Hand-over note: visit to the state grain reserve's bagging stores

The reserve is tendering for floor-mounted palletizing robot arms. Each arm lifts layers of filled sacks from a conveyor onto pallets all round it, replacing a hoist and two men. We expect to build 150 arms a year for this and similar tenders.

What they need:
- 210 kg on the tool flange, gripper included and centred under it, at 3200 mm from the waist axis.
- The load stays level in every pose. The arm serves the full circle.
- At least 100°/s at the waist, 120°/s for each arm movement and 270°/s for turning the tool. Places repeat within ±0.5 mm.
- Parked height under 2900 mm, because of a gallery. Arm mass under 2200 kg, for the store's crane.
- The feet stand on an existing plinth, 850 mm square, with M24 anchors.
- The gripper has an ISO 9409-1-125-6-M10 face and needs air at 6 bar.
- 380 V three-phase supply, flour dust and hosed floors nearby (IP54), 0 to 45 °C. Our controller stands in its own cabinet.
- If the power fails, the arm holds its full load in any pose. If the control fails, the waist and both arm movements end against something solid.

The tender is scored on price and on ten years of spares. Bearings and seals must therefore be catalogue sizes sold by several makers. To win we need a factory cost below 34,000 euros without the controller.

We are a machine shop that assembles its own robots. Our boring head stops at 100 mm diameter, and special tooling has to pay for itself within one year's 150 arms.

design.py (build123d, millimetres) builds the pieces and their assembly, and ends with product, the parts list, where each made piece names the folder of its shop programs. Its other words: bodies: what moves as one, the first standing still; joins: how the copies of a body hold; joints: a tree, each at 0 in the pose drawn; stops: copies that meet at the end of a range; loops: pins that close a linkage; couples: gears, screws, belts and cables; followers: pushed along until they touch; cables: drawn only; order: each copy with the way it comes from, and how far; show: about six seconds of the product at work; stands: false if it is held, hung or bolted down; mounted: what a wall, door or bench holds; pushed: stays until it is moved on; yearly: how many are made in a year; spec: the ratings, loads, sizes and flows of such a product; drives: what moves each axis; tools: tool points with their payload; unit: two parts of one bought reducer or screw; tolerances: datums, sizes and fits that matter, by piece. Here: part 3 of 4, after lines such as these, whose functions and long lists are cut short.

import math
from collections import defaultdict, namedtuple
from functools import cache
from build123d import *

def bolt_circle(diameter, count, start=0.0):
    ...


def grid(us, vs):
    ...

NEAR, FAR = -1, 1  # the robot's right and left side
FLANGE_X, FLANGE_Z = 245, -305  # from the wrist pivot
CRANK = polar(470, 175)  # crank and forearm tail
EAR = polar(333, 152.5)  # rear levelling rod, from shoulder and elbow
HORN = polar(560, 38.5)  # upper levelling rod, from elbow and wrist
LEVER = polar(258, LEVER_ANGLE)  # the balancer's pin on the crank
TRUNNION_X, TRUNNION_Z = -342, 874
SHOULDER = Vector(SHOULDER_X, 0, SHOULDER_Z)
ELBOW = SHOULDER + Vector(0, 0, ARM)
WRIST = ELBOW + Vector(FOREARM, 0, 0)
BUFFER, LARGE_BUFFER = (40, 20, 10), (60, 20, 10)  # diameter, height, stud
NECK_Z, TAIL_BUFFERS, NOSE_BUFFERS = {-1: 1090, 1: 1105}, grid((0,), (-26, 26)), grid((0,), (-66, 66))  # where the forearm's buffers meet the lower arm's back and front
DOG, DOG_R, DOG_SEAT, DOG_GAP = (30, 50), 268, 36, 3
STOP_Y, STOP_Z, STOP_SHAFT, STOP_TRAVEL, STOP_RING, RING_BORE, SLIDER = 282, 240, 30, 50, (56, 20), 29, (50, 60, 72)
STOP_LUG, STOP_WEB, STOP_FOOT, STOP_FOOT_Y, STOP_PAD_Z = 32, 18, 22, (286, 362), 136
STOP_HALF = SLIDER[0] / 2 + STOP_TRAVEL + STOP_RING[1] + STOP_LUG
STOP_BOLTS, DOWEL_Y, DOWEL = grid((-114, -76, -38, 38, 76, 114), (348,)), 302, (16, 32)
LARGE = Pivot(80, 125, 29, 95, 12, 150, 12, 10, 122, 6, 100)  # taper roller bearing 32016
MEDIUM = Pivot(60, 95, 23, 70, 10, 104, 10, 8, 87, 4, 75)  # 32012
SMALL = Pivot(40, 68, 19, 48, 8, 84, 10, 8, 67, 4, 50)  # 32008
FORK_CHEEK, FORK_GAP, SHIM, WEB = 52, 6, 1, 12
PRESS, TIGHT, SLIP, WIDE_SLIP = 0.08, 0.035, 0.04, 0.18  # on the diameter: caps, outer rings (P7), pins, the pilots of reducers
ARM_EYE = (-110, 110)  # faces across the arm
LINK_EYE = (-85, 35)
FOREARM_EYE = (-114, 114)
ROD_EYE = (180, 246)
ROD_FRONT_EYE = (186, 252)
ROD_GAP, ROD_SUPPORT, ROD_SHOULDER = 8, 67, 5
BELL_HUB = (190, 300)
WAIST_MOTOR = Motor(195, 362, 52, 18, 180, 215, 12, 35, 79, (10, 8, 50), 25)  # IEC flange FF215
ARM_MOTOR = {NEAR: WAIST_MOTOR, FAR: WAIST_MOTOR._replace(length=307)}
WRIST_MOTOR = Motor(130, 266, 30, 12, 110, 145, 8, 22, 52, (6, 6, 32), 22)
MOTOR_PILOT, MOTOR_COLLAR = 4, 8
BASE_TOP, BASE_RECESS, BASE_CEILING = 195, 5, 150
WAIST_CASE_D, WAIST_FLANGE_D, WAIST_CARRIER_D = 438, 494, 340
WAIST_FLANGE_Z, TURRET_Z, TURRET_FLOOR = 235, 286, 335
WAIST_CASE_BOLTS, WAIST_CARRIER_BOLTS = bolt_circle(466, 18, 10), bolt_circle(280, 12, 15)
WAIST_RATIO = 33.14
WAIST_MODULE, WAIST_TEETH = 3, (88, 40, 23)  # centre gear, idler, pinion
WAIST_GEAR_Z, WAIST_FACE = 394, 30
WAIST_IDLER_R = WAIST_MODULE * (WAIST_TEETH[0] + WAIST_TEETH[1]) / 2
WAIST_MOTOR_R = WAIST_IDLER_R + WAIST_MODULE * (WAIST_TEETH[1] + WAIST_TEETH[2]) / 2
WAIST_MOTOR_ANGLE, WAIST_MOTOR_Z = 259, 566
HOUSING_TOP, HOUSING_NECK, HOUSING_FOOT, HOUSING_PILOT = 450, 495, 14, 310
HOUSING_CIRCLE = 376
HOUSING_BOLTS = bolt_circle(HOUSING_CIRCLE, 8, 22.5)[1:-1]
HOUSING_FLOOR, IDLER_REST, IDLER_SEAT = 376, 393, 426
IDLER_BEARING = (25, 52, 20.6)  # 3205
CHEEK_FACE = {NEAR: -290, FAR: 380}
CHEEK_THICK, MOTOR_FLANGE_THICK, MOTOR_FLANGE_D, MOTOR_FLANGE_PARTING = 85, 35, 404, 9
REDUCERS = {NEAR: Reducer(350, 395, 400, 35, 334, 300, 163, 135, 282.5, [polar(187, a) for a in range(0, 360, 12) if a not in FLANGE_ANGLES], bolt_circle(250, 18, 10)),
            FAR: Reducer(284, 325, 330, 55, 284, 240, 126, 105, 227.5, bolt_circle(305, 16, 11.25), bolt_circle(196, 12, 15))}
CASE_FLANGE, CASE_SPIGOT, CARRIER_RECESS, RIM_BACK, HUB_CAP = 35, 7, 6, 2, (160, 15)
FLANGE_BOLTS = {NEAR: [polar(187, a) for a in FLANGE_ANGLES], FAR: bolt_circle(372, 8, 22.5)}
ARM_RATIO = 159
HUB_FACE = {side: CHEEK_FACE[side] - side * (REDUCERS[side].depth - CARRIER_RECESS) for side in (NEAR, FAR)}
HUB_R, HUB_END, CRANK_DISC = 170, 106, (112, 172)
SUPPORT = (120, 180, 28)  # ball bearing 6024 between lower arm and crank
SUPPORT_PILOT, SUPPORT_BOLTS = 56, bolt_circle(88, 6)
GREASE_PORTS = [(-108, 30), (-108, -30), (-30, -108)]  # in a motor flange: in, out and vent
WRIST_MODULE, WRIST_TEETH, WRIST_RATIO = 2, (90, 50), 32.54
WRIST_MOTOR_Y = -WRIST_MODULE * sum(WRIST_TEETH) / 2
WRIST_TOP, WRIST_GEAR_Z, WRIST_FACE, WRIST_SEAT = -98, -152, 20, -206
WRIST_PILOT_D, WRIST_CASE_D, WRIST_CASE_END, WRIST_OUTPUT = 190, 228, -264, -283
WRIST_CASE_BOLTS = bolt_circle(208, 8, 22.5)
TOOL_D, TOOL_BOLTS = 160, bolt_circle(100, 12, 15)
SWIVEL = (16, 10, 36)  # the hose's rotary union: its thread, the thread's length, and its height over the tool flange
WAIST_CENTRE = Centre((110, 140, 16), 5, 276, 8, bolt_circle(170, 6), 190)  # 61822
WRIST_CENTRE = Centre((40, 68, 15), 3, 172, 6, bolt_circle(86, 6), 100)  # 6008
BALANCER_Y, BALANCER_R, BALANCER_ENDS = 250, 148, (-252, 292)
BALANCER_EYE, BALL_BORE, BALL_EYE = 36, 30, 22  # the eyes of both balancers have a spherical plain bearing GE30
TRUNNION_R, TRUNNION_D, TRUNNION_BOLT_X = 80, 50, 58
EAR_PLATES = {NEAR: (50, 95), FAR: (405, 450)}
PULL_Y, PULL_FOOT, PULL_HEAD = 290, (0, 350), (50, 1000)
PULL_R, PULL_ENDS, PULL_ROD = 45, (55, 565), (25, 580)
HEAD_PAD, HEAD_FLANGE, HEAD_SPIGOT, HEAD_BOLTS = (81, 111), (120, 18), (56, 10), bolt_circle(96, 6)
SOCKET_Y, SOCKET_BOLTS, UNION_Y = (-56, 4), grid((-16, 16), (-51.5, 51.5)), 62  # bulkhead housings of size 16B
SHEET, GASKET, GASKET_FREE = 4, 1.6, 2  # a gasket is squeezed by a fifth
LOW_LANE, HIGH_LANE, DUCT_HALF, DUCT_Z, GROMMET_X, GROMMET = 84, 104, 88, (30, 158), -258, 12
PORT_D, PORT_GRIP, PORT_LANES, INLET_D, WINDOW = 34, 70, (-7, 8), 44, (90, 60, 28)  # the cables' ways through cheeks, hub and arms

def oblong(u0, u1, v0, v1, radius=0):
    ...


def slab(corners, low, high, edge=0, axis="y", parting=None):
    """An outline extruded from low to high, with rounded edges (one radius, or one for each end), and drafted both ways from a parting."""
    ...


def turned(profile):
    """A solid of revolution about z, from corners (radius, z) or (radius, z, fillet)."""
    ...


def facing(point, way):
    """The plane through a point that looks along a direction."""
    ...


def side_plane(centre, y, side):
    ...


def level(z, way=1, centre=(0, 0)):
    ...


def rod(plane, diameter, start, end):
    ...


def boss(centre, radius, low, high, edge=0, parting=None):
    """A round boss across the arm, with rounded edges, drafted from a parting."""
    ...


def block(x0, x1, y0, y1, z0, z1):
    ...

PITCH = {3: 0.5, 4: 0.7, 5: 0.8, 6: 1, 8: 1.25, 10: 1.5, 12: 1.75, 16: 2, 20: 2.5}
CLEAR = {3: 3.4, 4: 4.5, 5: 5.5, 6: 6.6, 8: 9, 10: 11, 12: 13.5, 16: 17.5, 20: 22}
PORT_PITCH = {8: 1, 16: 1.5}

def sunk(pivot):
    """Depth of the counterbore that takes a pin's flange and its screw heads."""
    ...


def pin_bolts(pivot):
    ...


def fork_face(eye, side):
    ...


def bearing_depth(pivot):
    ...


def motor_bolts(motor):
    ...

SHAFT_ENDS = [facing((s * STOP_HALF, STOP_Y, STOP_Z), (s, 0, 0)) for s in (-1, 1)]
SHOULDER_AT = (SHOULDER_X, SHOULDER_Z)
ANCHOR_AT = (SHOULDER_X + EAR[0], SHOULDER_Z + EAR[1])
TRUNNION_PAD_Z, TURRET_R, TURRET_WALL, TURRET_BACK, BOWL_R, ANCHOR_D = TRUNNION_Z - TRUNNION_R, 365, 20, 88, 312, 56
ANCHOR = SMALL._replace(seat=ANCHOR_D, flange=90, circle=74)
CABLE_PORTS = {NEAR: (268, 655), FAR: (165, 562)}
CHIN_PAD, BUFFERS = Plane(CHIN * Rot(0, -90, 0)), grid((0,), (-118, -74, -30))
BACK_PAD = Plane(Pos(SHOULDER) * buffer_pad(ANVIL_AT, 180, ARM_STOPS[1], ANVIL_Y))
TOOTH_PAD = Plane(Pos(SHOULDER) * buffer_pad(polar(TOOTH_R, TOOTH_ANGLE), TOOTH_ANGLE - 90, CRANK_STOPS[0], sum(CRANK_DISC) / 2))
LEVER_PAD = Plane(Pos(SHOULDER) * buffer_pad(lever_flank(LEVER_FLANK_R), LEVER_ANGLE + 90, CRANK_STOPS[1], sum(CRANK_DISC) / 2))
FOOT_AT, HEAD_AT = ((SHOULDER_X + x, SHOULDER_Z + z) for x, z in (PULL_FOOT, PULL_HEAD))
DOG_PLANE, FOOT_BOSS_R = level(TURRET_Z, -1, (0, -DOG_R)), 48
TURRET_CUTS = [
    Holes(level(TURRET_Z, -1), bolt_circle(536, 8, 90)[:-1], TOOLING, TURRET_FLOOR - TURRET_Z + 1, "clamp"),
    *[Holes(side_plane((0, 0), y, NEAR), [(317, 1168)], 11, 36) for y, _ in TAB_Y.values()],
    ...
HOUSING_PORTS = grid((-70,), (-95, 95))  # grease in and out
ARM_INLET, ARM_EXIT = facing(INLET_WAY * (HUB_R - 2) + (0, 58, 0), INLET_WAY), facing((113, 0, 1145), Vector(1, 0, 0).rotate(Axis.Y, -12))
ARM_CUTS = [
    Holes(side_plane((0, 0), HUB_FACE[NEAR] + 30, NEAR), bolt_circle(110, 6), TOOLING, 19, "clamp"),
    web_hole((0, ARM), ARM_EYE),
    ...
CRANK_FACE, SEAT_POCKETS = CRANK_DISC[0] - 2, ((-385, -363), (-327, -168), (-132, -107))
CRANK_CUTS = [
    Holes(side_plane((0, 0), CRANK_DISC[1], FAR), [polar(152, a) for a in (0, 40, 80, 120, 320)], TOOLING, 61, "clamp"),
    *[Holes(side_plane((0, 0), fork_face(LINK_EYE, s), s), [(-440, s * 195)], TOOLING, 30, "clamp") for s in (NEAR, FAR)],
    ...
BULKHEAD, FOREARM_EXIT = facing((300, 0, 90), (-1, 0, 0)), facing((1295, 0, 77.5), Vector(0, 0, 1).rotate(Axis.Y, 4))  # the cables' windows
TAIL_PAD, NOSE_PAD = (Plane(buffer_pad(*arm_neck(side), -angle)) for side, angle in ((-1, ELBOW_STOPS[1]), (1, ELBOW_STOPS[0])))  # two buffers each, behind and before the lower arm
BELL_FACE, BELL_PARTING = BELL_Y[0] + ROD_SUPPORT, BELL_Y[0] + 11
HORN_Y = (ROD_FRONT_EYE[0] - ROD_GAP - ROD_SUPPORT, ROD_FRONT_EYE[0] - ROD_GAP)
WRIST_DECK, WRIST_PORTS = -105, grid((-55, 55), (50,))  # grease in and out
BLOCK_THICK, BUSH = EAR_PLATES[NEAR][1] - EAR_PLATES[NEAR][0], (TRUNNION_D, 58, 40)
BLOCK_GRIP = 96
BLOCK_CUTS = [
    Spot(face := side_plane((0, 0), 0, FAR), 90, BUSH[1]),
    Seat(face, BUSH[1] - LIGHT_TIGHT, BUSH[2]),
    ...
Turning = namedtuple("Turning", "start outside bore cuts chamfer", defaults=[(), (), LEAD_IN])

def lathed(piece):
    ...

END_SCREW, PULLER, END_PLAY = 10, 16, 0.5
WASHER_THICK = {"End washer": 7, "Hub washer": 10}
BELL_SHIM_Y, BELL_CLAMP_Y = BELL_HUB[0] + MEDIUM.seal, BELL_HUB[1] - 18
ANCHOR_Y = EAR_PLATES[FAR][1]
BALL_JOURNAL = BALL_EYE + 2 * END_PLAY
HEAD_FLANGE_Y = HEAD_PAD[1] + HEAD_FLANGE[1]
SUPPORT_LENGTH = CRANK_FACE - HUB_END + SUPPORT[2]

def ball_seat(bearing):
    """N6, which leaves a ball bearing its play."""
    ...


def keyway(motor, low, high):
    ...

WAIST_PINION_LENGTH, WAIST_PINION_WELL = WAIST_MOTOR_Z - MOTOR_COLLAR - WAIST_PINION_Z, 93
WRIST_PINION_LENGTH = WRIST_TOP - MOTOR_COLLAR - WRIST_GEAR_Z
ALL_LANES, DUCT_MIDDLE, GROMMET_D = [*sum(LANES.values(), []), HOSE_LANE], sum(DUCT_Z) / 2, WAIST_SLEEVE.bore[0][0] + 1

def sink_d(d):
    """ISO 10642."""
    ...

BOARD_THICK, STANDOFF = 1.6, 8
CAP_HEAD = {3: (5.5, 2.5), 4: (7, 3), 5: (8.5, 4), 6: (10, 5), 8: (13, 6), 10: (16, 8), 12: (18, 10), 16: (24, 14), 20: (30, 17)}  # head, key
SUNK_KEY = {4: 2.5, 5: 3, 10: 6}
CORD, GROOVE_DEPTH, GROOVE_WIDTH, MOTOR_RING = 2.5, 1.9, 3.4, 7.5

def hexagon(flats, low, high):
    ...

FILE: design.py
def ring(bore, outside, low, high):
    return turned([(bore / 2, low), (outside / 2, low), (outside / 2, high), (bore / 2, high)])


def union(*solids, less=()):
    with BuildPart() as part:
        add(list(solids))
        if less:
            add(list(less), mode=Mode.SUBTRACT)
    return part.part


@cache
def cap_screw(d, length):
    head, key = CAP_HEAD[d]
    return union(turned([(0, -length), (d / 2, -length), (d / 2, 0), (head / 2, 0), (head / 2, d), (0, d)]), less=[hexagon(key, 0.45 * d, d)])


@cache
def sunk_screw(d, length):
    head = sink_d(d) / 2
    return union(turned([(0, -length), (d / 2, -length), (d / 2, d / 2 - head), (head, 0), (0, 0)]), less=[hexagon(SUNK_KEY[d], -0.4 * d, 0)])


def taper_ring(pivot, outer):
    """The cup's back lies on z = 0."""
    d, big, w = pivot.bore / 2, pivot.outside / 2, pivot.width
    track = lambda z: (d + big) / 2 + (z - w / 2) / 4
    if outer:
        return turned([(track(0), 0), (big - 1, 0), (big, 1), (big, 0.78 * w), (track(0.78 * w), 0.78 * w)])
    return turned([(d, 2), (d + 1, 1), (track(1) - 0.03, 1), (track(w) - 0.03, w), (d + 1, w), (d, w - 1)])


def ball_ring(size, outer):
    """The row of balls is one band on the outer ring. It runs in the inner ring's deep groove, which holds the two together"""
    d, big, w = size[0] / 2, size[1] / 2, size[2]
    mid, gap = (d + big) / 2, (big - d) / 6
    face, way = (big, 1) if outer else (d, -1)
    track, land = mid + way * 0.02, mid + way * gap
    groove = [(track, w / 2 + 2 * gap), (track - 1.5 * gap, w / 2, 2 * gap), (track, w / 2 - 2 * gap)]
    return turned([(face - way, 0), (face, 1), (face, w - 1), (face - way, w), (land, w), (land, w - 1), (track, w - 1), *groove, (track, 1), (land, 1), (land, 0)])


def lip_seal(bore, outside, width):
    d, big = bore / 2, outside / 2
    return turned([(d, 0), (d + 2, 0), (d + 2, width - 2), (big - 2, width - 2), (big - 2, 0), (big, 0), (big, width), (d, width)])


def o_ring(mean):
    return Solid.make_torus(mean / 2, CORD / 2)


def face_groove(mean, z, way):
    """For an O-ring, in a face at z that looks along way."""
    return ring(mean - GROOVE_WIDTH, mean + GROOVE_WIDTH, *sorted((z, z - way * GROOVE_DEPTH)))


def bores(plane, at, d, depth):
    return [rod(Plane(plane.location * Pos(u, v)), d, -depth, 0) for u, v in at]


def threads(plane, at, d, depth):
    return [{"male": False, "d": d, "pitch": PITCH[d], "from": list(plane.from_local_coords((u, v, 0))), "to": list(plane.from_local_coords((u, v, -depth)))} for u, v in at]


def plug_at(motor, side):
    """The mouth of a motor's angled socket, which looks toward the flange: power on side -1, encoder on side 1."""
    return Vector(motor.square / 2 + motor.plug, side * (motor.plug / 2 + 11 * (motor.square > 150) + 8 * (motor.square < 150)), motor.length - 2.8 * motor.plug)


@cache
def motor_case(motor):
    """The flange lies on z = 0 and the sockets on the +x side."""
    half, flat, r = motor.square / 2, motor.flat, motor.plug / 2
    hollow = (motor.circle / 2 - 0.85 * motor.screw) / math.sqrt(2)
    with BuildPart() as case:
        with BuildSketch():
            with BuildLine():
                for turn in (Rot(0, 0, a) for a in range(0, 360, 90)):
                    a, b, c, d = ((turn * Pos(p)).position for p in ((half, -flat), (half, flat), (hollow, hollow), (flat, half)))
                    Line(a, b)
                    ThreePointArc(b, c, d)
            make_face()
        extrude(amount=motor.length)
        add([slab(oblong(-half, half, -half, half, motor.square / 10), 0, motor.plate, 0, "z"), rod(Plane.XY, motor.spigot - 3 * SLIP, -MOTOR_PILOT, 1)])
        for side in (-1, 1):
            mouth = plug_at(motor, side)
            knee = mouth + Vector(0, 0, 1.4 * motor.plug)
            add(union(rod(facing(knee, (1, 0, 0)), 2 * r - 1, -motor.plug - 2, 0), rod(facing(mouth, (0, 0, 1)), 2 * r - 1, 0, 1.4 * motor.plug), Solid.make_sphere(r, Plane(knee))))
        add([rod(Plane.XY, motor.shaft + 11, -MOTOR_PILOT, 31), rod(Plane.XY, motor.square * 0.56 + 1, 30, motor.length - 59), face_groove(motor.spigot + MOTOR_RING, 0, -1),
             *bores(level(motor.plate), motor_bolts(motor), CLEAR[motor.screw], motor.plate)], mode=Mode.SUBTRACT)
    return case.part


def key_z(motor):
    return -motor.reach + 5


def shaft_end(motor):
    """The centre thread of DIN 332."""
    return level(-motor.reach, -1), [(0, 0)], motor.screw, 2.4 * motor.screw


@cache
def motor_rotor(motor):
    r, core, (width, height, length) = motor.shaft / 2, motor.square * 0.28, motor.key
    shaft = turned([(0, -motor.reach), (r - 1, -motor.reach), (r, 1 - motor.reach), (r, -MOTOR_COLLAR), (r + 5, -MOTOR_COLLAR), (r + 5, 31), (core, 31), (core, motor.length - 60), (0, motor.length - 60)])
    return union(shaft, less=[block(r - 0.6 * height, r + 1, (TIGHT - width) / 2, (width - TIGHT) / 2, key_z(motor), key_z(motor) + length), *bores(*shaft_end(motor))])


def shaft_key(motor):
    width, height, length = motor.key
    inner = motor.shaft / 2 - 0.6 * height
    return block(inner, inner + height, -width / 2, width / 2, key_z(motor), key_z(motor) + length)


def hollow_input(centre, top, low, bore):
    """The input shaft of a hollow reducer; the centre gear is piloted and screwed on its flange."""
    spigot, tube = (ball_seat(centre.bearing) - SLIP) / 2, centre.flange / 2 - 20
    rise = (WAIST_FACE if centre is WAIST_CENTRE else WRIST_FACE) - centre.bearing[2]
    shaft = turned([(bore / 2, low), (tube, low), (tube, top - 14), (centre.flange / 2, top - 14), (centre.flange / 2, top), (spigot, top), (spigot, top + rise), (spigot - 4, top + rise), (spigot - 4, top), (bore / 2, top)])
    return union(shaft, less=bores(level(top), centre.bolts, centre.screw, 14))


WAIST_CASE_GRIP, WAIST_CASE_THREADS = 38, (level(TURRET_FLOOR), bolt_circle(HOUSING_CIRCLE, 8, WAIST_MOTOR_ANGLE + 22.5)[1:-1], 8, 20)
WAIST_CARRIER_THREADS = (level(BASE_TOP - BASE_RECESS, -1), WAIST_CARRIER_BOLTS, 16, 30)
WRIST_CARRIER_THREADS = (level(WRIST_OUTPUT, -1), TOOL_BOLTS, 8, 20)
SPIGOT_RING = 3.7
WAIST_SEAL, WRIST_SEAL = (110, 130, 12), (40, 52, 7)
WAIST_RINGS, WRIST_RING = (317.5, 322.5), 194.5  # mean diameters of the O-rings in the reducers' faces


def waist_reducer_case():
    r, flange, pilot = (WAIST_CASE_D - WIDE_SLIP) / 2, WAIST_FLANGE_D / 2, (HOUSING_PILOT - WIDE_SLIP) / 2
    case = turned([(171, 199), (r, 199, 2), (r, WAIST_FLANGE_Z), (flange, WAIST_FLANGE_Z, 2), (flange, TURRET_Z), (r, TURRET_Z), (r, TURRET_FLOOR, 2), (pilot, TURRET_FLOOR), (pilot, TURRET_FLOOR + 6, 2),
                   (100, TURRET_FLOOR + 6), (100, 312), (176, 312), (176, 207), (171, 207)])
    return union(case, less=[face_groove(WAIST_RINGS[1], TURRET_FLOOR, 1), *bores(*WAIST_CASE_THREADS), *bores(level(TURRET_Z), WAIST_CASE_BOLTS, CLEAR[12], WAIST_CASE_GRIP),
                             *bores(level(TURRET_Z - WAIST_CASE_GRIP), WAIST_CASE_BOLTS, 20, 20)])


def waist_reducer_carrier():
    low, r, seal = BASE_TOP - BASE_RECESS, (WAIST_CARRIER_D - WIDE_SLIP) / 2, WAIST_SEAL[1] / 2
    carrier = turned([(seal, low), (r, low, 2), (r, 207.1), (175.9, 207.1), (175.9, 311.9), (75.1, 311.9), (75.1, 251.9), (60, 251.9), (60, 242), (seal, 242)])
    return union(carrier, less=[face_groove(WAIST_RINGS[0], low, -1), *bores(*WAIST_CARRIER_THREADS)])


def arm_reducer_case(side):
    """The origin lies in the face that the motor flange bears on."""
    unit = REDUCERS[side]
    r, spigot, lip, top, low = (unit.case - WIDE_SLIP) / 2, (unit.spigot - WIDE_SLIP) / 2, unit.carrier / 2 + 1, CASE_FLANGE - unit.seat, 14 - unit.depth
    case = turned([(lip, low), (r, low, 2), (r, -unit.seat), (unit.flange / 2, -unit.seat), (unit.flange / 2, top), (spigot, top), (spigot, CASE_SPIGOT, 0.8), (lip, CASE_SPIGOT), (lip, 3.1), (lip + 4, 3.1), (lip + 4, low + 6), (lip, low + 6)])
    return union(case, less=[ring(2 * spigot - 2 * GROOVE_DEPTH, 2 * spigot + 1, SPIGOT_RING - GROOVE_WIDTH / 2, SPIGOT_RING + GROOVE_WIDTH / 2), *bores(level(top), unit.case_bolts, CLEAR[12], CASE_FLANGE),
                             *bores(level(top), FLANGE_BOLTS[side] * (side == NEAR), CLEAR[8], CASE_FLANGE)])


def arm_reducer_carrier(side):
    unit = REDUCERS[side]
    r, race, heads, step = (unit.carrier - WIDE_SLIP) / 2, unit.carrier / 2 + 4.9, unit.grip - unit.depth, 20.1 - unit.depth
    carrier = turned([(20, -unit.depth), (r, -unit.depth, 2), (r, step), (race, step), (race, 3), (30.1, 3), (30.1, -59.9), (35.1, -59.9), (35.1, -70.1), (20, -70.1)])
    return union(carrier, less=[face_groove(unit.ring, -unit.depth, -1), *bores(level(3), unit.carrier_bolts, 26, 3 - heads), *bores(level(heads), unit.carrier_bolts, CLEAR[16], unit.grip)])


@cache
def arm_reducer_input():
    width, reach, *_ = keyway(WAIST_MOTOR, 0, 0)
    return union(rod(Plane.XY, 60, -70, 12), rod(Plane.XY, 70, -70, -60), less=[rod(Plane.XY, WAIST_MOTOR.shaft, -50, 12), block(0, reach, -width / 2, width / 2, -50, 12)])


WRIST_CASE_GRIP = 44


def wrist_reducer_case():
    r, pilot, heads = WRIST_CASE_D / 2, (WRIST_PILOT_D - WIDE_SLIP) / 2, WRIST_SEAT - WRIST_CASE_GRIP
    case = turned([(72, WRIST_OUTPUT + 2), (91, WRIST_OUTPUT + 2, 1), (91, WRIST_CASE_END), (r, WRIST_CASE_END, 2), (r, WRIST_SEAT), (pilot, WRIST_SEAT), (pilot, WRIST_SEAT + 20, 2),
                   (72, WRIST_SEAT + 20), (72, -189.9), (76, -189.9), (76, WRIST_OUTPUT + 8), (72, WRIST_OUTPUT + 8)])
    return union(case, less=[face_groove(WRIST_RING, WRIST_SEAT, 1), *bores(level(WRIST_SEAT), WRIST_CASE_BOLTS, CLEAR[8], WRIST_CASE_GRIP), *bores(level(heads), WRIST_CASE_BOLTS, 14, heads - WRIST_CASE_END)])


def wrist_reducer_carrier():
    seal = WRIST_SEAL[1] / 2
    carrier = turned([(38, WRIST_OUTPUT), (71.9, WRIST_OUTPUT), (71.9, WRIST_OUTPUT + 8.1), (75.9, WRIST_OUTPUT + 8.1), (75.9, -190), (30.1, -190), (30.1, -235.1), (23, -235.1), (23, -254), (seal, -254), (seal, WRIST_OUTPUT + 5), (38, WRIST_OUTPUT + 5)])
    return union(carrier, less=bores(*WRIST_CARRIER_THREADS))


PLUNGER_D, PLUNGER_LENGTH = 44, 560


def balancer_barrel():
    """The origin lies on the trunnions, and the plunger leaves along +x."""
    (rear, front), r, half = BALANCER_ENDS, BALANCER_R, (EAR_PLATES[FAR][0] - EAR_PLATES[NEAR][1]) / 2
    barrel = turned([(0, rear), (70, rear, 400), (r, rear + 16, 30), (r, front, 32), (PLUNGER_D / 2 + 0.05, front), (PLUNGER_D / 2 + 0.05, rear + 20), (0, rear + 20)]).rotate(Axis.Y, 90)
    trunnions = [rod(side_plane((0, 0), 0, s), d, r - 30, reach) for s in (NEAR, FAR) for d, reach in ((78, half - 0.2), (TRUNNION_D - 0.06, half + BUSH[2] - 1))]
    return union(barrel, *trunnions)


def with_ball_eye(part):
    """The origin lies in the ball eye, and the part along -x."""
    return union(part, rod(facing((0, 0, 0), (-1, 0, 0)), 20, 28, 60), boss((0, 0), BALANCER_EYE, -BALL_EYE / 2, BALL_EYE / 2, 3), less=[boss((0, 0), BALL_BORE / 2, -BALL_EYE, BALL_EYE)])


def balancer_plunger(d, length):
    return with_ball_eye(rod(facing((0, 0, 0), (-1, 0, 0)), d, BALANCER_EYE + 6, length))


def pulling_barrel():
    (closed, gland), bore = PULL_ENDS, PULL_ROD[0] / 2 + 0.05
    return with_ball_eye(turned([(0, closed), (PULL_R, closed, 8), (PULL_R, gland, 8), (bore, gland), (bore, closed + 10), (0, closed + 10)]).rotate(Axis.Y, -90))


def rubber_buffer(size):
    d, height, stud = size
    return turned([(0, -12), (stud / 2, -12), (stud / 2, 0), (d / 2, 0), (d / 2, height, 5), (0, height)])


SHAFT_HALF = STOP_HALF + END_PLAY
SHAFT_THREADS = [(level(s * SHAFT_HALF, s), [(0, 0)], END_SCREW, 25) for s in (-1, 1)]


def stop_shaft():
    return union(lathed(Turning(-SHAFT_HALF, [(STOP_SHAFT - SLIP, 2 * SHAFT_HALF)])), less=[bore for end in SHAFT_THREADS for bore in bores(*end)])


def dowel(d, length):
    return lathed(Turning(0, [(d, length)]))


def grease_nipple():
    return union(hexagon(9, 0, 4), turned([(0, -7), (4, -7), (4, 1), (2.2, 1), (2.2, 7), (3.25, 9), (2, 11.5), (0, 11.5)]))


def screw_plug():
    return union(turned([(0, -8), (4, -8), (4, 0), (6, 0), (6, 3), (0, 3)]), less=[hexagon(4, -3, 3)])


def bulkhead_socket():
    return union(slab(oblong(-21.5, 21.5, -56.5, 56.5, 3), 0, 4, 0, "z"), slab(oblong(-19, 19, -45, 45, 4), 0, 27, 0, "z"), slab(oblong(-16.5, 16.5, -42, 42, 3), -18, 1, 0, "z"),
                 less=[slab(oblong(-17, 17, -42, 42, 3), 14, 27, 0, "z"), *bores(level(4), SOCKET_BOLTS, CLEAR[4], 4)])


def bulkhead_union():
    return union(hexagon(24, 0, 7), rod(Plane.XY, 20, -20, 18), less=[rod(Plane.XY, 10, -20, 18)])


def standoff():
    return union(hexagon(5.5, 0, STANDOFF), rod(Plane.XY, 3, -6, 0), less=[rod(Plane.XY, 3, STANDOFF - 6, STANDOFF)])


def union_nut():
    return union(hexagon(24, 0, 6), less=[rod(Plane.XY, 20, 0, 6)])


def rotary_union():
    """Its hexagon seats on the tool flange, and its swivelling socket takes the hose from above."""
    d, reach, top = SWIVEL
    return union(hexagon(22, 0, 8), rod(Plane.XY, d, -reach, 1), rod(Plane.XY, 21, 7, top), less=[rod(Plane.XY, 10, -reach, top)])


def sealing_cap(d, width):
    """Its closed face lies on z = 0."""
    return turned([(0, -1.5), (d / 2 - 2, -1.5), (d / 2 - 2, -width), (d / 2, -width), (d / 2, 0), (0, 0)])


def trunnion_bush():
    return ring(*BUSH[:2], 0, BUSH[2])


LUG_END, SERRATED = Vector(20, 0, 3), 0.7


def earth_lug():
    return union(ring(6.4, 12, 0, 1), block(4, 10, -2.5, 2.5, 0, 1), rod(facing(LUG_END, (1, 0, 0)), 5.6, -12, 0))


def serrated_washer():
    return ring(6.4, 11, 0, SERRATED)


def shim_ring(pivot):
    return ring(pivot.bore + 0.3, pivot.shim, 0, SHIM)


WIDE_WASHER = {8: (28, 3), 12: (44, 4)}


def wide_washer(d):
    return ring(CLEAR[d], WIDE_WASHER[d][0], 0, WIDE_WASHER[d][1])


# ================================================================ where each copy sits, what holds it, and when it goes in
RED, LIGHT, DARK = "#b3141a paint", "#b4b7ba paint", "#4a4c4e paint"
PIECES, PLACES, BODIES, JOINS, ORDER = {}, defaultdict(list), defaultdict(list), [], []
UP, DOWN = (0, 0, 1), (0, 0, -1)


def made(material, finish, *names):
    PIECES.update({name: {"folder": name.lower().replace(" ", "_"), "material": material, "finish": finish} for name in names})


def bought(name, sold_as, **more):
    PIECES.setdefault(name, {"bought": sold_as, **more})
    return name


def fit(piece, body, place=Location()):
    """Adds a copy of a piece to a body, and gives its name."""
    PLACES[piece].append(place.location if isinstance(place, Plane) else place)
    BODIES[body].append(f"{piece}-{len(PLACES[piece])}")
    return BODIES[body][-1]


def put(steps, copies, way=None, travel=100, **more):
    """A step of the order: one straight move, or with path several, from the place outward."""
    step = {"put": [copies] if isinstance(copies, str) else copies, **more}
    steps.append(step | {"from": list(way), "travel": travel} if way else step)


def put_group(steps, name, inner, way=None, travel=100, **more):
    steps.append({"group": name, "steps": inner})
    put(steps, "@" + name, way, travel, **more)


def screw_in(steps, body, plane, at, d, length, countersunk=False, then=(), locked=False, **more):
    """Screws that bear on a plane; then: the further moves that bring them out. Cap screws are of class 12.9."""
    kind, standard = ("Countersunk screw", "ISO10642") if countersunk else ("Cap screw", "ISO4762")
    piece = bought(f"{kind} M{d}x{length}" + " with thread lock" * locked, f"{standard} M{d}x{length}", **more)
    put(steps, [fit(piece, body, plane.location * Pos(u, v)) for u, v in at], path=[list(plane.z_dir * (length + 3)), *then])


def press_in(steps, piece, body, plane, into, travel=30):
    copy = fit(piece, body, plane)
    JOINS.append([copy, into, "press"])
    put(steps, copy, plane.z_dir, travel)
    return copy


def bearing_in(steps, number, sold_as, grams, plane, outer, inner, travel):
    """A bearing whose outer ring is pressed into a copy; outer is (body, copy), inner the body of its shaft."""
    rings = [fit(bought(f"Bearing {number} {name} ring", sold_as, material="bearing steel 100Cr6", grams=grams / 2), body, plane) for name, body in (("outer", outer[0]), ("inner", inner))]
    JOINS.append([rings[0], outer[1], "press"])
    put(steps, rings, plane.z_dir, travel)


# Lip seals and sealing caps have their nominal sizes; as sold, their rubber skin is 0.3 larger, and squeezed in the bore
def seal_in(steps, size, body, plane, into, travel=30):
    name = "x".join(map(str, size))
    press_in(steps, bought(f"Lip seal {name}", f"radial lip seal DIN 3760 {name} NBR", material="rubber NBR", finish="black rubber", grams=round(size[1] * 0.5)), body, plane, into, travel)


def cap_in(steps, size, body, plane, into, finish=RED):
    name = "x".join(map(str, size))
    press_in(steps, bought(f"Sealing cap {name}", f"sealing cap {name}, NBR on a steel cup", material="rubber NBR", finish=finish, grams=round(size[0] ** 2 / 130)), body, plane, into)


def o_ring_in(steps, mean, body, plane, radial=False):
    size = f"{mean - CORD:g}x{CORD}"
    copy = fit(bought(f"O-ring {size}", f"O-ring {size} NBR", material="rubber NBR", finish="black rubber", grams=round(mean / 50)), body, plane.offset(0 if radial else CORD / 2 - GROOVE_DEPTH))
    put(steps, copy, in_place="opened") if radial else put(steps, copy, plane.z_dir, 40)  # a radial ring is stretched over its spigot


def ports_in(steps, body, plane, at):
    nipple, plug = (bought(name, sold_as, material="free-cutting steel 11SMnPb30", finish="zinc steel", grams=5, threads=[{"male": True, "d": 8, "pitch": PORT_PITCH[8], "from": [0, 0, 0], "to": [0, 0, -depth]}])
                    for name, sold_as, depth in (("Grease nipple", "grease nipple DIN 71412 A M8x1", 7), ("Drain plug", "screw plug DIN 908 M8x1 with sealing ring", 8)))
    put(steps, [fit(plug if k else nipple, body, plane.location * Pos(p)) for k, p in enumerate(at)], plane.z_dir, 20)


def buffers_in(steps, size, body, pad, at):
    (d, height, stud), (name, grams) = size, {BUFFER: ("Stop buffer", 45), LARGE_BUFFER: ("Large stop buffer", 100)}[size]
    piece = bought(name, f"polyurethane stop buffer {d}x{height}, stud M{stud}", material="TPU", finish="black rubber", grams=grams, threads=[{"male": True, "d": stud, "pitch": PITCH[stud], "from": [0, 0, 0], "to": [0, 0, -12]}])
    put(steps, fitted := [fit(piece, body, pad.location * Pos(p)) for p in at], pad.z_dir, 30)
    return fitted


TAPER = {LARGE: ("32016", 1270), MEDIUM: ("32012", 600), SMALL: ("32008", 280)}


def xz(point):
    return point.X, point.Z


def shifted(point, by):
    return point.X + by[0], point.Z + by[1]


def pack_eye(steps, pivot, centre, eye, link, other, sealed=(NEAR, FAR), plain_depth=None):
    """Bearings, shims and seals of an eye; link is (body, copy), other the body of the pin."""
    number, grams = TAPER[pivot]
    for side, y in zip((NEAR, FAR), eye):
        face = side_plane(centre, y, side)
        depth = bearing_depth(pivot) if side in sealed else plain_depth
        bearing_in(steps, number, f"taper roller bearing {number}, {pivot.bore}x{pivot.outside}x{pivot.width}", grams, face.offset(-depth), link, other, depth + 10)
        if side in sealed:
            shim = bought(f"Shim {pivot.bore}", f"shim ring DIN 988 for a {pivot.bore} shaft, chosen to set the preload", material="spring steel", grams=round((pivot.shim ** 2 - pivot.bore ** 2) * 0.006))
            put(steps, fit(shim, other, face.offset(-pivot.seal - SHIM)), face.z_dir, 30)
            seal_in(steps, (pivot.seat, pivot.outside, pivot.seal), link[0], face.offset(-pivot.seal), link[1])


def pin_in(steps, piece, pivot, body, seat, travel, **way):
    """A flanged pin, with its screws. It slides into the inner rings, which its shoulder and the shim then preload."""
    pin = fit(piece, body, seat)
    put(steps, pin, **way) if way else put(steps, pin, seat.z_dir, travel)
    screw_in(steps, body, seat.offset(pivot.thick), pin_bolts(pivot), pivot.screw, 30 if pivot.screw > 8 else 25, then=way.get("path", [])[1:])


def close_fork(steps, pivot, centre, eye, fork, cap_piece, sides=(NEAR, FAR)):
    for side in sides:
        face = side_plane(centre, fork_face(eye, side), side)
        pin_in(steps, "Elbow pin" if pivot is LARGE else "Fork pin", pivot, fork[0], face.offset(-sunk(pivot)), 105)
        press_in(steps, cap_piece, fork[0], face, fork[1])


def clamp_end(steps, washer, body, plane, **way):
    put(steps, fit(washer, body, plane), **way) if way else put(steps, fit(washer, body, plane), plane.z_dir, 30)
    screw_in(steps, body, plane.offset(WASHER_THICK[washer]), [(0, 0)], END_SCREW, 25, True, locked=True)


def close_link_fork(steps, centre, fork):
    """The hub washer seats on the pin and holds the bush against the far shim, so the bearings' thrust stays within the pin."""
    near, far = (side_plane(centre, fork_face(LINK_EYE, side), side) for side in (NEAR, FAR))
    pin_in(steps, "Link pin", MEDIUM, fork[0], near.offset(-sunk(MEDIUM)), 225)
    press_in(steps, "Tail cap", fork[0], near, fork[1])
    put(steps, fit("Link bush", fork[0], floor := far.offset(-sunk(MEDIUM))), far.z_dir, 75)
    clamp_end(steps, "Hub washer", fork[0], floor)
    press_in(steps, "Tail cap", fork[0], far, fork[1])


def close_rod_eye(steps, centre, eye, open_side, link, support_body):
    face = side_plane(centre, eye[open_side < 0], -open_side)
    clamp_end(steps, "End washer", support_body, face.offset(SMALL.width - ROD_PLAIN_DEPTH))
    cap_in(steps, (SMALL.outside, SMALL.seal), link[0], face, link[1])


SERVOS = {WAIST_MOTOR: ("Main motor", "7.5 kW, 400 V, 48 N m, 4000 rpm at most, with 24 V brake 72 N m", 36),
          ARM_MOTOR[FAR]: ("Forearm motor", "5.5 kW, 400 V, 35 N m, 4000 rpm at most, with 24 V brake 72 N m", 29),
          WRIST_MOTOR: ("Wrist motor", "3 kW, 400 V, 9.8 N m, 3000 rpm, with 24 V brake 20 N m", 12)}


def motor_on(steps, motor, body, rotor_body, plane, turn=0, pinion=None, length=40, **way):
    """A servo motor with its key, O-ring and pinion; length: of its screws. Gives its case, its rotor and the pinion."""
    inner, spin, (name, rating, kilos) = [], plane.location * Rot(0, 0, turn), SERVOS[motor]
    sold_as = f"AC servo motor {rating}, shaft seal, PTC thermal protector and multi-turn absolute encoder"
    case = fit(bought(name, sold_as, material="aluminium 6063-T6", finish=DARK, grams=kilos * 720), body, plane)
    rotor = fit(bought(name + " rotor", sold_as, material="steel C45", grams=kilos * 280, threads=threads(*shaft_end(motor))), rotor_body, spin)
    put(inner, [case, rotor])
    o_ring_in(inner, motor.spigot + MOTOR_RING, body, Plane(plane.location * Rot(180, 0, 0)))
    size = "x".join(map(str, motor.key))
    key = fit(bought(f"Key {size}", f"parallel key DIN 6885 B {size}", material="steel C45", grams=math.prod(motor.key) * 0.0078), rotor_body, spin)
    JOINS.append([key, rotor, "press"])
    put(inner, key, Plane(spin).x_dir, 20)
    if pinion:
        piece, hub, well = pinion
        foot = spin * Pos(0, 0, -MOTOR_COLLAR - hub)
        pinion, under = fit(piece, rotor_body, foot), Plane(foot * Pos(0, 0, well) * Rot(180, 0, 0))
        washer = bought(f"Washer M{motor.screw}", f"washer DIN 440 R M{motor.screw}", material="mild steel S235", finish="zinc steel", grams={8: 13, 12: 43}[motor.screw])
        put(inner, pinion, -plane.z_dir, motor.reach + 10)
        put(inner, fit(washer, rotor_body, under), -plane.z_dir, well + 20)
        screw_in(inner, rotor_body, under.offset(WIDE_WASHER[motor.screw][1]), [(0, 0)], motor.screw, 30 if motor.screw > 8 else 20, locked=True)
    put_group(steps, f"{case} with its key", inner, **way)
    screw_in(steps, body, plane.offset(motor.plate), motor_bolts(motor), motor.screw, length, then=[list(plane.z_dir * motor.length)])
    return case, rotor, pinion


def centre_gear_on(steps, piece, centre, face, number, grams, body, housing_body, plane):
    """A centre gear on a hollow reducer's input. The bearing that rides on the cable sleeve is pressed in first, with the gear flat on the anvil."""
    inner, gear = [], fit(piece, body, plane)
    put(inner, gear)
    sold_as = f"deep groove ball bearing {number}, " + "x".join(map(str, centre.bearing))
    bearing_in(inner, number, sold_as, grams, plane.offset(face - centre.bearing[2]), (body, gear), housing_body, 30)
    put_group(steps, body, inner, UP, 50)
    screw_in(steps, body, plane.offset(face), centre.bolts, centre.screw, 40 if centre.screw > 6 else 30, locked=True)
    return gear


def gasket_on(steps, piece, body, plane):
    """A gasket has its free thickness, and lies in the gap that it is squeezed to."""
    put(steps, fit(piece, body, plane.offset((GASKET - GASKET_FREE) / 2)), plane.z_dir, 60)


def earth_on(steps, plane, turn):
    """A cable lug on a serrated washer, which bites through the paint. Gives the lug's mouth and the way that its wire leaves."""
    lug = Plane(plane.offset(SERRATED).location * Rot(0, 0, turn))
    put(steps, fit(bought("Serrated washer M6", "serrated lock washer DIN 6798 A M6", material="spring steel", finish="zinc steel", grams=0.4), "base", plane), plane.z_dir, 20)
    put(steps, fit(bought("Earth lug", "ring cable lug DIN 46234 6-6", material="copper", finish="nickel", grams=2), "base", lug), plane.z_dir, 20)
    screw_in(steps, "base", lug.offset(1), [(0, 0)], 6, 12)
    return lug.from_local_coords(LUG_END), lug.x_dir


def sheet_on(steps, piece, gasket, plate, body, plane, length, **finish):
    gasket_on(steps, gasket, body, plane)
    put(steps, fit(piece, body, plane.offset(GASKET)), plane.z_dir, 60)
    screw_in(steps, body, plane.offset(GASKET + SHEET), plate.bolts, plate.screw, length, plate.sunk, locked=True, **finish)


ROD_PLAIN_DEPTH = ROD_EYE[1] - ROD_EYE[0] - bearing_depth(SMALL) - ROD_SHOULDER
made("ductile iron", RED, "Base", "Gear housing", "Lower arm", "Crank", "Drive link", "Bell crank", "Rear rod")
made("ductile iron", LIGHT, "Turret", "Shoulder motor flange", "Forearm motor flange", "Trunnion block")
made("cast iron", DARK, "Counterweight")
made("aluminium A356", RED, "Forearm", "Upper rod", "Wrist body", "Connector box")  # the foundry delivers them heat treated to T6
made("aluminium 6061-T6", RED, "Elbow cap", "Tail cap", "Wrist cap", "Horn cap", "Bell crank cap")
made("alloy steel 42CrMo4", "blackened steel", "Elbow pin", "Fork pin", "Bell crank shaft", "Rod pin", "Anchor pin", "Lever pin", "Support pin", "Idler pin", "Tool flange")
made("steel C45", "blackened steel", "End washer", "Hub washer", "Idler spacer", "Waist sleeve", "Wrist sleeve")
made("case-hardening steel 16MnCr5", "steel", "Waist centre gear", "Waist idler", "Waist pinion", "Wrist centre gear", "Wrist pinion")
made("steel DC01", RED, "Forearm cover", "Battery lid", "Connector panel")
made("rubber EPDM", "black rubber", "Cover gasket", "Lid gasket", "Panel gasket", "Box gasket", "Duct grommet", "Sleeve grommet", "Port grommet", "Arm grommet", "Forearm grommet", "Window liner")
made("FR4", "green", "Battery board")
made("alloy steel 42CrMo4", "blackened steel", "Link pin", "Link bush", "Foot pin", "Head pin")
made("ductile iron", RED, "Stop bracket")
made("steel C45", "blackened steel", "Stop slider")

# ---- base and waist
foot, waist, inner = [], [], []
put(foot, base := fit("Base", "base"))
put(waist, turret := fit("Turret", "turret"))
dog = press_in(waist, bought("Stop dog", "ISO2338 {}x{}".format(*DOG)), "turret", DOG_PLANE.offset(-DOG_SEAT), turret, 50)
steps, ALONG_SHAFT = [], facing((0, STOP_Y, STOP_Z), (1, 0, 0))
put(steps, fit("Stop bracket", "base"))
put(steps, slider := fit("Stop slider", "waist stop", Pos(ALONG_SHAFT.origin)), UP, 80)
stop_rings = [fit(bought("Stop ring", "polyurethane buffer ring {}x{}x{}, 95 Shore A".format(RING_BORE, *STOP_RING), material="TPU", finish="black rubber", grams=42), "base", end.offset(-STOP_LUG - STOP_RING[1])) for end in SHAFT_ENDS]
put(steps, stop_rings, UP, 80)
shaft = bought("Stop shaft", f"precision shaft {STOP_SHAFT} f7 x {2 * SHAFT_HALF:g}, both ends tapped M{END_SCREW}", material="hardened shaft steel", finish="chrome", grams=1380, threads=[t for end in SHAFT_THREADS for t in threads(*end)])
put(steps, shaft := fit(shaft, "base", ALONG_SHAFT), ALONG_SHAFT.z_dir, 270)
JOINS += [[stop_ring, shaft, "press"] for stop_ring in stop_rings]
for end in SHAFT_ENDS:
    clamp_end(steps, "End washer", "base", end.offset(END_PLAY))

press_in(foot, bought("Dowel", "ISO2338 {}x{}".format(*DOWEL)), "base", level(STOP_PAD_Z - DOWEL[1] / 2, 1, (0, DOWEL_Y)), base)
put_group(foot, "waist stop", steps, UP, 60)
screw_in(foot, "base", level(STOP_PAD_Z + STOP_FOOT - 2), STOP_BOLTS, 12, 40)
WAIST_UNIT = f"hollow cycloidal reducer, RV-400C class, ratio {WAIST_RATIO}, 3920 N m, with main bearings for 24.5 kN m"
RADIAL = Rot(0, 0, WAIST_MOTOR_ANGLE)
waist_case = fit(bought("Waist reducer case", WAIST_UNIT, material="cast steel", finish="#7d8388 paint", grams=60000, threads=threads(*WAIST_CASE_THREADS)), "turret")
waist_carrier = fit(bought("Waist reducer carrier", WAIST_UNIT, material="cast steel", grams=68000, threads=threads(*WAIST_CARRIER_THREADS)), "base")
waist_input = fit(bought("Waist reducer input", WAIST_UNIT, material="case-hardening steel 16MnCr5", grams=7000, threads=threads(level(WAIST_GEAR_Z), WAIST_CENTRE.bolts, 8, 14)), "waist centre gear", RADIAL)
put(inner, [waist_case, waist_carrier, waist_input])
seal_in(inner, WAIST_SEAL, "base", level(242, -1), waist_carrier, 70)
o_ring_in(inner, WAIST_RINGS[0], "base", level(BASE_TOP - BASE_RECESS, -1))
o_ring_in(inner, WAIST_RINGS[1], "turret", level(TURRET_FLOOR))
put_group(waist, "waist reducer", inner, DOWN, 150)
screw_in(waist, "turret", level(TURRET_Z - WAIST_CASE_GRIP, -1), WAIST_CASE_BOLTS, 12, 60)
waist_gear = centre_gear_on(waist, "Waist centre gear", WAIST_CENTRE, WAIST_FACE, "61822", 600, "waist centre gear", "turret", Plane(RADIAL * Pos(0, 0, WAIST_GEAR_Z)))
steps, inner = [], []
housing = fit("Gear housing", "turret", RADIAL)
put(steps, housing)
IDLER_AXIS, WAIST_MOTOR_AXIS = RADIAL * Pos(WAIST_IDLER_R, 0), RADIAL * Pos(WAIST_MOTOR_R, 0)
idler = fit("Waist idler", "waist idler", IDLER_AXIS * Pos(0, 0, WAIST_GEAR_Z) * Rot(0, 0, 180 / WAIST_TEETH[1]))
put(inner, idler)
bearing_in(inner, "3205", "double row angular contact ball bearing 3205, 25x52x20.6", 190, Plane(IDLER_AXIS * Pos(0, 0, IDLER_REST + IDLER_BEARING[2]) * Rot(180, 0, 0)), ("waist idler", idler), "turret", 40)
put(inner, fit("Idler spacer", "turret", IDLER_AXIS * Pos(0, 0, IDLER_REST + IDLER_BEARING[2])), UP, 20)
put_group(steps, "idler", inner, path=[list(-IDLER_AXIS.position), [0, 0, -130]])
put(steps, idler_pin := fit("Idler pin", "turret", IDLER_AXIS * Pos(0, 0, IDLER_REST)), DOWN, 110)
JOINS.append([idler_pin, housing, "press"])  # it slides through the inner ring, which lies between its shoulder and the spacer
ports_in(steps, "turret", Plane(RADIAL * Pos(0, 0, HOUSING_TOP)), HOUSING_PORTS)
put_group(waist, "gear housing", steps, path=[[0, 0, 120], [-450, -650, 0]])
screw_in(waist, "turret", Plane(RADIAL * Pos(0, 0, TURRET_FLOOR + HOUSING_FOOT)), HOUSING_BOLTS, 8, 30)
waist_sleeve = press_in(waist, "Waist sleeve", "turret", level(HOUSING_NECK), housing, 290)  # while the turret still stands on its own foot ring
put_group(foot, "turret", waist, UP, 60)
screw_in(foot, "base", level(BASE_CEILING, -1), WAIST_CARRIER_BOLTS, 16, 65, then=[[0, 0, -120]])
put_group(ORDER, "foot", foot)
chin_buffers = buffers_in(ORDER, BUFFER, "turret", CHIN_PAD, BUFFERS)
(back_buffer,), (tooth_buffer,), (lever_buffer,) = (buffers_in(ORDER, LARGE_BUFFER, "turret", pad, [(0, 0)]) for pad in (BACK_PAD, TOOTH_PAD, LEVER_PAD))
press_in(ORDER, "Sleeve grommet", "turret", level(HOUSING_NECK - GROMMET), waist_sleeve)
for side, (centre, turn) in {NEAR: (CABLE_PORTS[NEAR], 0), FAR: (CABLE_PORTS[FAR], 180)}.items():
    press_in(ORDER, "Port grommet", "turret", Plane(side_plane(centre, CHEEK_FACE[side] - side * PORT_GRIP, -side).location * Rot(0, 0, turn)), turret)
press_in(ORDER, "Duct grommet", "base", facing((GROMMET_X, 0, DUCT_MIDDLE), (-1, 0, 0)), base, 160)

# ---- shoulder
ARM_UNITS = {NEAR: ("Shoulder reducer", f"cycloidal reducer, RV-700N class, ratio {ARM_RATIO}, 7000 N m, with main bearings for 15 kN m", 34000, 66500),
             FAR: ("Forearm reducer", f"cycloidal reducer, RV-500N class, ratio {ARM_RATIO}, 4900 N m, with main bearings for 11 kN m", 20000, 35500)}
CHEEKS = {side: side_plane(SHOULDER_AT, CHEEK_FACE[side], side) for side in (NEAR, FAR)}
MOTOR_SEATS = {side: Plane(CHEEKS[side].offset(MOTOR_FLANGE_THICK).location * Rot(0, 0, 90 * side)) for side in (NEAR, FAR)}


def reducer_in(side, output, rotor):
    inner, face, unit, (name, sold_as, case, carrier) = [], CHEEKS[side], REDUCERS[side], ARM_UNITS[side]
    parts = [fit(bought(f"{name} case", sold_as, material="cast steel", finish=LIGHT, grams=case), "turret", face), fit(bought(f"{name} carrier", sold_as, material="cast steel", grams=carrier), output, face),
             fit(bought(f"{name} input", sold_as, material="case-hardening steel 16MnCr5", grams=1500), rotor, face.location * Rot(0, 0, 90 * side))]
    put(inner, parts)
    o_ring_in(inner, unit.spigot - 4 + CORD, "turret", face.offset(SPIGOT_RING), radial=True)
    o_ring_in(inner, unit.ring, output, Plane(face.offset(-unit.depth).location * Rot(180, 0, 0)))
    put_group(ORDER, output + " reducer", inner, face.z_dir, 200)
    screw_in(ORDER, "turret", face.offset(CASE_FLANGE - unit.seat), unit.case_bolts, 12, 60)
    return parts


def hub_cap_in(steps, side, body, link):
    cap_in(steps, HUB_CAP, body, side_plane(SHOULDER_AT, HUB_FACE[side], side).offset(-CARRIER_RECESS - 1), link, "black rubber")


def drive_on(side, flange, output, rotor):
    face, unit = CHEEKS[side], REDUCERS[side]
    screw_in(ORDER, output, face.offset(unit.grip - unit.depth), unit.carrier_bolts, 16, unit.grip + 25)
    put(ORDER, fit(flange, "turret", face), face.z_dir, 60)
    if side == NEAR:
        # from inside, which leaves the flange plain
        for bolts, out in ((slice(0, 2), [500, 0, 300]), (slice(2, 3), [-600, 0, 300]), (slice(3, 6), [-600, 0, 0])):
            screw_in(ORDER, "turret", Plane(face.offset(-CHEEK_THICK).location * Rot(180, 0, 0)), [(u, -v) for u, v in FLANGE_BOLTS[side][bolts]], 8, CHEEK_THICK + 15, then=[[0, 10, 0], out])
    else:
        screw_in(ORDER, "turret", face.offset(MOTOR_FLANGE_THICK - 9), FLANGE_BOLTS[side], 8, 40)
    ports_in(ORDER, "turret", face.offset(MOTOR_FLANGE_THICK), GREASE_PORTS)
    return motor_on(ORDER, ARM_MOTOR[side], "turret", rotor, MOTOR_SEATS[side], length=30, way=face.z_dir)


shoulder_reducer = reducer_in(NEAR, "lower arm", "shoulder rotor")
steps = []
arm = fit("Lower arm", "lower arm", Pos(SHOULDER))
put(steps, arm)
hub_cap_in(steps, NEAR, "lower arm", arm)
press_in(steps, "Arm grommet", "lower arm", Plane(Pos(SHOULDER) * ARM_INLET.offset(-GROMMET).location), arm)
press_in(steps, "Window liner", "lower arm", Plane(Pos(SHOULDER) * ARM_EXIT.offset(-GROMMET).location), arm)
bearing_in(steps, "6024", "deep groove ball bearing 6024-2RS, 120x180x28", 2100, side_plane(SHOULDER_AT, HUB_END - SUPPORT[2], FAR), ("lower arm", arm), "crank", 40)
pack_eye(steps, LARGE, xz(ELBOW), ARM_EYE, ("lower arm", arm), "forearm")
put_group(ORDER, "lower arm", steps, path=[[0, 12, 0], [0, 0, 600]])
shoulder_motor = drive_on(NEAR, "Shoulder motor flange", "lower arm", "shoulder rotor")
steps = []
crank = fit("Crank", "crank", Pos(SHOULDER))
put(steps, crank)
hub_cap_in(steps, FAR, "crank", crank)
seat = side_plane(SHOULDER_AT, CRANK_FACE, NEAR)
put(steps, fit("Support pin", "crank", seat), seat.z_dir, 30)  # it floats in its bearing, as the two reducers place arm and crank
screw_in(steps, "crank", seat.offset(SUPPORT_LENGTH - 9), SUPPORT_BOLTS, 8, 35)
put_group(ORDER, "crank", steps, path=[[0, 30, 0], [0, 0, 260], [-120, 0, 0], [-500, 0, 400]])
forearm_reducer = reducer_in(FAR, "crank", "forearm rotor")
forearm_motor = drive_on(FAR, "Forearm motor flange", "crank", "forearm rotor")

# ---- forearm and drive link
CRANK_AT, TAIL_AT, LEVER_AT = shifted(SHOULDER, CRANK), shifted(ELBOW, CRANK), shifted(SHOULDER, LEVER)
EAR_AT, BELL_AT, HORN_AT = shifted(ELBOW, EAR), shifted(ELBOW, HORN), shifted(WRIST, HORN)
steps = []
forearm = fit("Forearm", "forearm", Pos(ELBOW))
put(steps, forearm)
put(steps, grommet := fit("Forearm grommet", "forearm", Pos(ELBOW) * BULKHEAD.offset(-GROMMET).location), path=[[-140, 0, 0], [0, 0, -200]])
JOINS.append([grommet, forearm, "press"])
press_in(steps, "Window liner", "forearm", Plane(Pos(ELBOW) * FOREARM_EXIT.offset(-GROMMET).location), forearm)
pack_eye(steps, MEDIUM, xz(WRIST), FOREARM_EYE, ("forearm", forearm), "wrist")
tail_buffers, nose_buffers = (buffers_in(steps, BUFFER, "forearm", Plane(Pos(ELBOW) * pad.location), at) for pad, at in ((TAIL_PAD, TAIL_BUFFERS), (NOSE_PAD, NOSE_BUFFERS)))
put_group(ORDER, "forearm", steps, UP, 250)
close_fork(ORDER, LARGE, xz(ELBOW), ARM_EYE, ("forearm", forearm), "Elbow cap", [NEAR])
pin_in(ORDER, "Bell crank shaft", LARGE, "forearm", side_plane(xz(ELBOW), fork_face(ARM_EYE, FAR) - sunk(LARGE), FAR), 110)
steps = []
link = fit("Drive link", "drive link", Pos(CRANK_AT[0], 0, CRANK_AT[1]))
put(steps, link)
for centre, other in ((CRANK_AT, "crank"), (TAIL_AT, "forearm")):
    pack_eye(steps, MEDIUM, centre, LINK_EYE, ("drive link", link), other)
put_group(ORDER, "drive link", steps, (-1, 0, 0), 420)
close_link_fork(ORDER, CRANK_AT, ("crank", crank))
close_link_fork(ORDER, TAIL_AT, ("forearm", forearm))

# ---- levelling linkage
steps = []
bell = fit("Bell crank", "bell crank", Pos(ELBOW))
put(steps, bell)
pack_eye(steps, MEDIUM, xz(ELBOW), BELL_HUB, ("bell crank", bell), "forearm", [NEAR], MEDIUM.width + 18)
rods = {}
for piece, body, origin, on_bell, (free, eye, open_side, other) in (("Rear rod", "rear rod", ANCHOR_AT, EAR_AT, (ANCHOR_AT, ROD_EYE, FAR, "turret")), ("Upper rod", "upper rod", BELL_AT, BELL_AT, (HORN_AT, ROD_FRONT_EYE, NEAR, "wrist"))):
    inner, bar = [], (body, fit(piece, body, Pos(origin[0], 0, origin[1])))
    put(inner, bar[1])
    pack_eye(inner, SMALL, on_bell, ROD_EYE, bar, "bell crank", [FAR], ROD_PLAIN_DEPTH)
    pack_eye(inner, SMALL, free, eye, bar, other, [open_side], ROD_PLAIN_DEPTH)
    rods[body] = bar
    put_group(steps, body, inner, (0, -1, 0), 80)
    face = side_plane(on_bell, BELL_FACE, FAR)
    pin_in(steps, "Rod pin", SMALL, "bell crank", face.offset(-sunk(SMALL)), 135)
    press_in(steps, "Bell crank cap", "bell crank", face, bell)
    close_rod_eye(steps, on_bell, ROD_EYE, FAR, bar, "bell crank")
put_group(ORDER, "levelling linkage", steps, path=[[0, 100, 0], [0, 0, 300], [0, 300, 0]])
clamp_end(ORDER, "Hub washer", "forearm", side_plane(xz(ELBOW), BELL_CLAMP_Y, FAR))
cap_in(ORDER, (MEDIUM.outside, MEDIUM.seal), "bell crank", side_plane(xz(ELBOW), BELL_HUB[1], FAR), bell)
pin_in(ORDER, "Anchor pin", ANCHOR, "turret", side_plane(ANCHOR_AT, ANCHOR_Y, FAR), 280)
close_rod_eye(ORDER, ANCHOR_AT, ROD_EYE, FAR, rods["rear rod"], "turret")

# ---- wrist
WRIST_UNIT = "hollow cycloidal reducer, RV-50C class, ratio 32.54, 490 N m, with main bearings for 1.76 kN m"
TOOL_AXIS, ACROSS = Pos(WRIST + Vector(FLANGE_X, 0, 0)), Rot(0, 0, -90)


def on_tool_axis(z, way=1):
    return Plane(TOOL_AXIS * level(z, way).location)


steps, inner = [], []
wrist = fit("Wrist body", "wrist", Pos(WRIST))
put(steps, wrist)
wrist_case = fit(bought("Wrist reducer case", WRIST_UNIT, material="cast steel", finish=RED, grams=6400), "wrist", TOOL_AXIS)
wrist_carrier = fit(bought("Wrist reducer carrier", WRIST_UNIT, material="cast steel", grams=7400, threads=threads(*WRIST_CARRIER_THREADS)), "flange", TOOL_AXIS)
wrist_input = fit(bought("Wrist reducer input", WRIST_UNIT, material="case-hardening steel 16MnCr5", grams=900, threads=threads(level(WRIST_GEAR_Z), WRIST_CENTRE.bolts, 6, 14)), "wrist centre gear", TOOL_AXIS * ACROSS)
put(inner, [wrist_case, wrist_carrier, wrist_input])
seal_in(inner, WRIST_SEAL, "flange", on_tool_axis(-254, -1), wrist_carrier, 40)
o_ring_in(inner, WRIST_RING, "wrist", on_tool_axis(WRIST_SEAT))
wrist_gear = centre_gear_on(inner, "Wrist centre gear", WRIST_CENTRE, WRIST_FACE, "6008", 190, "wrist centre gear", "wrist", Plane(on_tool_axis(WRIST_GEAR_Z).location * ACROSS))
put_group(steps, "wrist reducer", inner, DOWN, 100)
screw_in(steps, "wrist", on_tool_axis(WRIST_SEAT - WRIST_CASE_GRIP, -1), WRIST_CASE_BOLTS, 8, 60)
press_in(steps, "Wrist sleeve", "wrist", on_tool_axis(WRIST_TOP), wrist, 180)
ports_in(steps, "wrist", on_tool_axis(WRIST_DECK), WRIST_PORTS)
WRIST_MOTOR_SEAT = Plane(TOOL_AXIS * Pos(0, WRIST_MOTOR_Y, WRIST_TOP) * ACROSS)
wrist_motor = motor_on(steps, WRIST_MOTOR, "wrist", "wrist rotor", WRIST_MOTOR_SEAT, 180 / WRIST_TEETH[1], ("Wrist pinion", WRIST_PINION_LENGTH, 0), 25, way=UP)
tool_flange = fit("Tool flange", "flange", on_tool_axis(FLANGE_Z))
inner = []
put(inner, tool_flange)
swivel = bought("Rotary union", "rotary push-in union for 10 mm hose, M16x1.5, with ball bearings and sealing ring", material="brass C360", finish="nickel", grams=100,
                threads=[{"male": True, "d": SWIVEL[0], "pitch": PORT_PITCH[SWIVEL[0]], "from": [0, 0, 0], "to": [0, 0, -SWIVEL[1]]}])
put(inner, fit(swivel, "flange", on_tool_axis(WRIST_OUTPUT + 4)), UP, 30)
put_group(steps, "tool flange", inner, DOWN, 60)
screw_in(steps, "flange", on_tool_axis(FLANGE_Z + 12, -1), TOOL_BOLTS, 8, 25)
put_group(ORDER, "wrist", steps, path=[[0, -4, 0], [300, 0, 0]])
close_fork(ORDER, MEDIUM, xz(WRIST), FOREARM_EYE, ("wrist", wrist), "Wrist cap")
pin_in(ORDER, "Rod pin", SMALL, "wrist", (face := side_plane(HORN_AT, HORN_Y[0], NEAR)).offset(-sunk(SMALL)), 135)
press_in(ORDER, "Horn cap", "wrist", face, wrist)
close_rod_eye(ORDER, HORN_AT, ROD_FRONT_EYE, NEAR, rods["upper rod"], "wrist")

# ---- balancers, waist motor and counterweight
# The gas pushes the plunger out, which turns the crank against the payload; the joint below only slides
GAS_UNIT = "nitrogen gas balancer cylinder 6 kN, stroke 420, with trunnions and ball eye"
TRUNNION, LEVER_POINT = Vector(TRUNNION_X, BALANCER_Y, TRUNNION_Z), Vector(LEVER_AT[0], BALANCER_Y, LEVER_AT[1])
THRUST = (LEVER_POINT - TRUNNION).normalized()
TILT = Rot(0, -math.degrees(math.asin(THRUST.Z)), 0)
steps = []
barrel = fit(bought("Balancer barrel", GAS_UNIT, material="structural steel S355", finish=DARK, grams=68000), "balancer", Pos(TRUNNION) * TILT)
plunger = fit(bought("Balancer plunger", GAS_UNIT, material="hardened shaft steel", finish="chrome", grams=7500), "plunger", Pos(LEVER_POINT) * TILT)
put(steps, [barrel, plunger])
for side, eye in EAR_PLATES.items():
    inner, face = [], side_plane((TRUNNION_X, TRUNNION_Z), eye[side < 0], -side)
    put(inner, bracket := fit("Trunnion block", "turret", Pos(face.origin) * Rot(0, 0, 180 * (side > 0))))
    press_in(inner, bought("Trunnion bush", "bronze bush ISO 4379 50x58x40", material="phosphor bronze", grams=240), "turret", face.offset(-BUSH[2]), bracket, 45)
    put_group(steps, bracket, inner, (0, side, 0), 50)
put_group(ORDER, "balancer", steps, -THRUST, 1000)
for y0, y1 in EAR_PLATES.values():
    screw_in(ORDER, "turret", level(TRUNNION_PAD_Z + BLOCK_GRIP, 1, (TRUNNION_X, (y0 + y1) / 2)), grid((-TRUNNION_BOLT_X, TRUNNION_BOLT_X), (0,)), 12, 120)
pin_in(ORDER, "Lever pin", SMALL, "crank", side_plane(LEVER_AT, CRANK_FACE, NEAR), 0, path=[[0, -165, 0], [-330, 0, 0], [0, -600, 0]])
clamp_end(ORDER, "End washer", "crank", side_plane(LEVER_AT, BALANCER_Y + BALL_JOURNAL / 2, FAR), path=[[0, 3, 0], [300, 0, 0]])
# The gas draws the rod in, which pulls the lower arm upright from either side. It is charged once it hangs; its joint too only slides
PULL_UNIT = "nitrogen gas balancer cylinder, pulling, 10 kN closed and 12.5 kN at its stroke of 420, with two ball eyes"
FOOT_POINT, HEAD_POINT = (Vector(x, PULL_Y, z) for x, z in (FOOT_AT, HEAD_AT))
PULL = (HEAD_POINT - FOOT_POINT).normalized()
LEAN = Rot(0, -math.degrees(math.acos(PULL.X)), 0)
put(ORDER, fit("Head pin", "lower arm", side_plane(HEAD_AT, HEAD_FLANGE_Y, NEAR)), (0, 1, 0), 40)
screw_in(ORDER, "lower arm", side_plane(HEAD_AT, HEAD_FLANGE_Y, FAR), HEAD_BOLTS, 12, 40)
put(ORDER, [fit(bought("Arm balancer barrel", PULL_UNIT, material="structural steel S355", finish=DARK, grams=14000), "arm balancer", Pos(HEAD_POINT) * LEAN),
            fit(bought("Arm balancer rod", PULL_UNIT, material="hardened shaft steel", finish="chrome", grams=3000), "arm balancer rod", Pos(FOOT_POINT) * LEAN * Rot(0, 180, 0))], path=[[0, 26, 0], [400, 0, 0]])
clamp_end(ORDER, "End washer", "lower arm", side_plane(HEAD_AT, PULL_Y + BALL_JOURNAL / 2, FAR))
pin_in(ORDER, "Foot pin", SMALL, "turret", side_plane(FOOT_AT, CHEEK_FACE[FAR], FAR), 110)
clamp_end(ORDER, "End washer", "turret", side_plane(FOOT_AT, PULL_Y - BALL_JOURNAL / 2, NEAR))
WAIST_MOTOR_SEAT = Plane(WAIST_MOTOR_AXIS * Pos(0, 0, WAIST_MOTOR_Z))
waist_motor = motor_on(ORDER, WAIST_MOTOR, "turret", "waist rotor", WAIST_MOTOR_SEAT, 180, ("Waist pinion", WAIST_PINION_LENGTH, WAIST_PINION_WELL), path=[[0, 0, 185], [-60, -400, 0]])
put(ORDER, fit("Counterweight", "crank", Pos(SHOULDER)), (-1, 0, 0), 100)
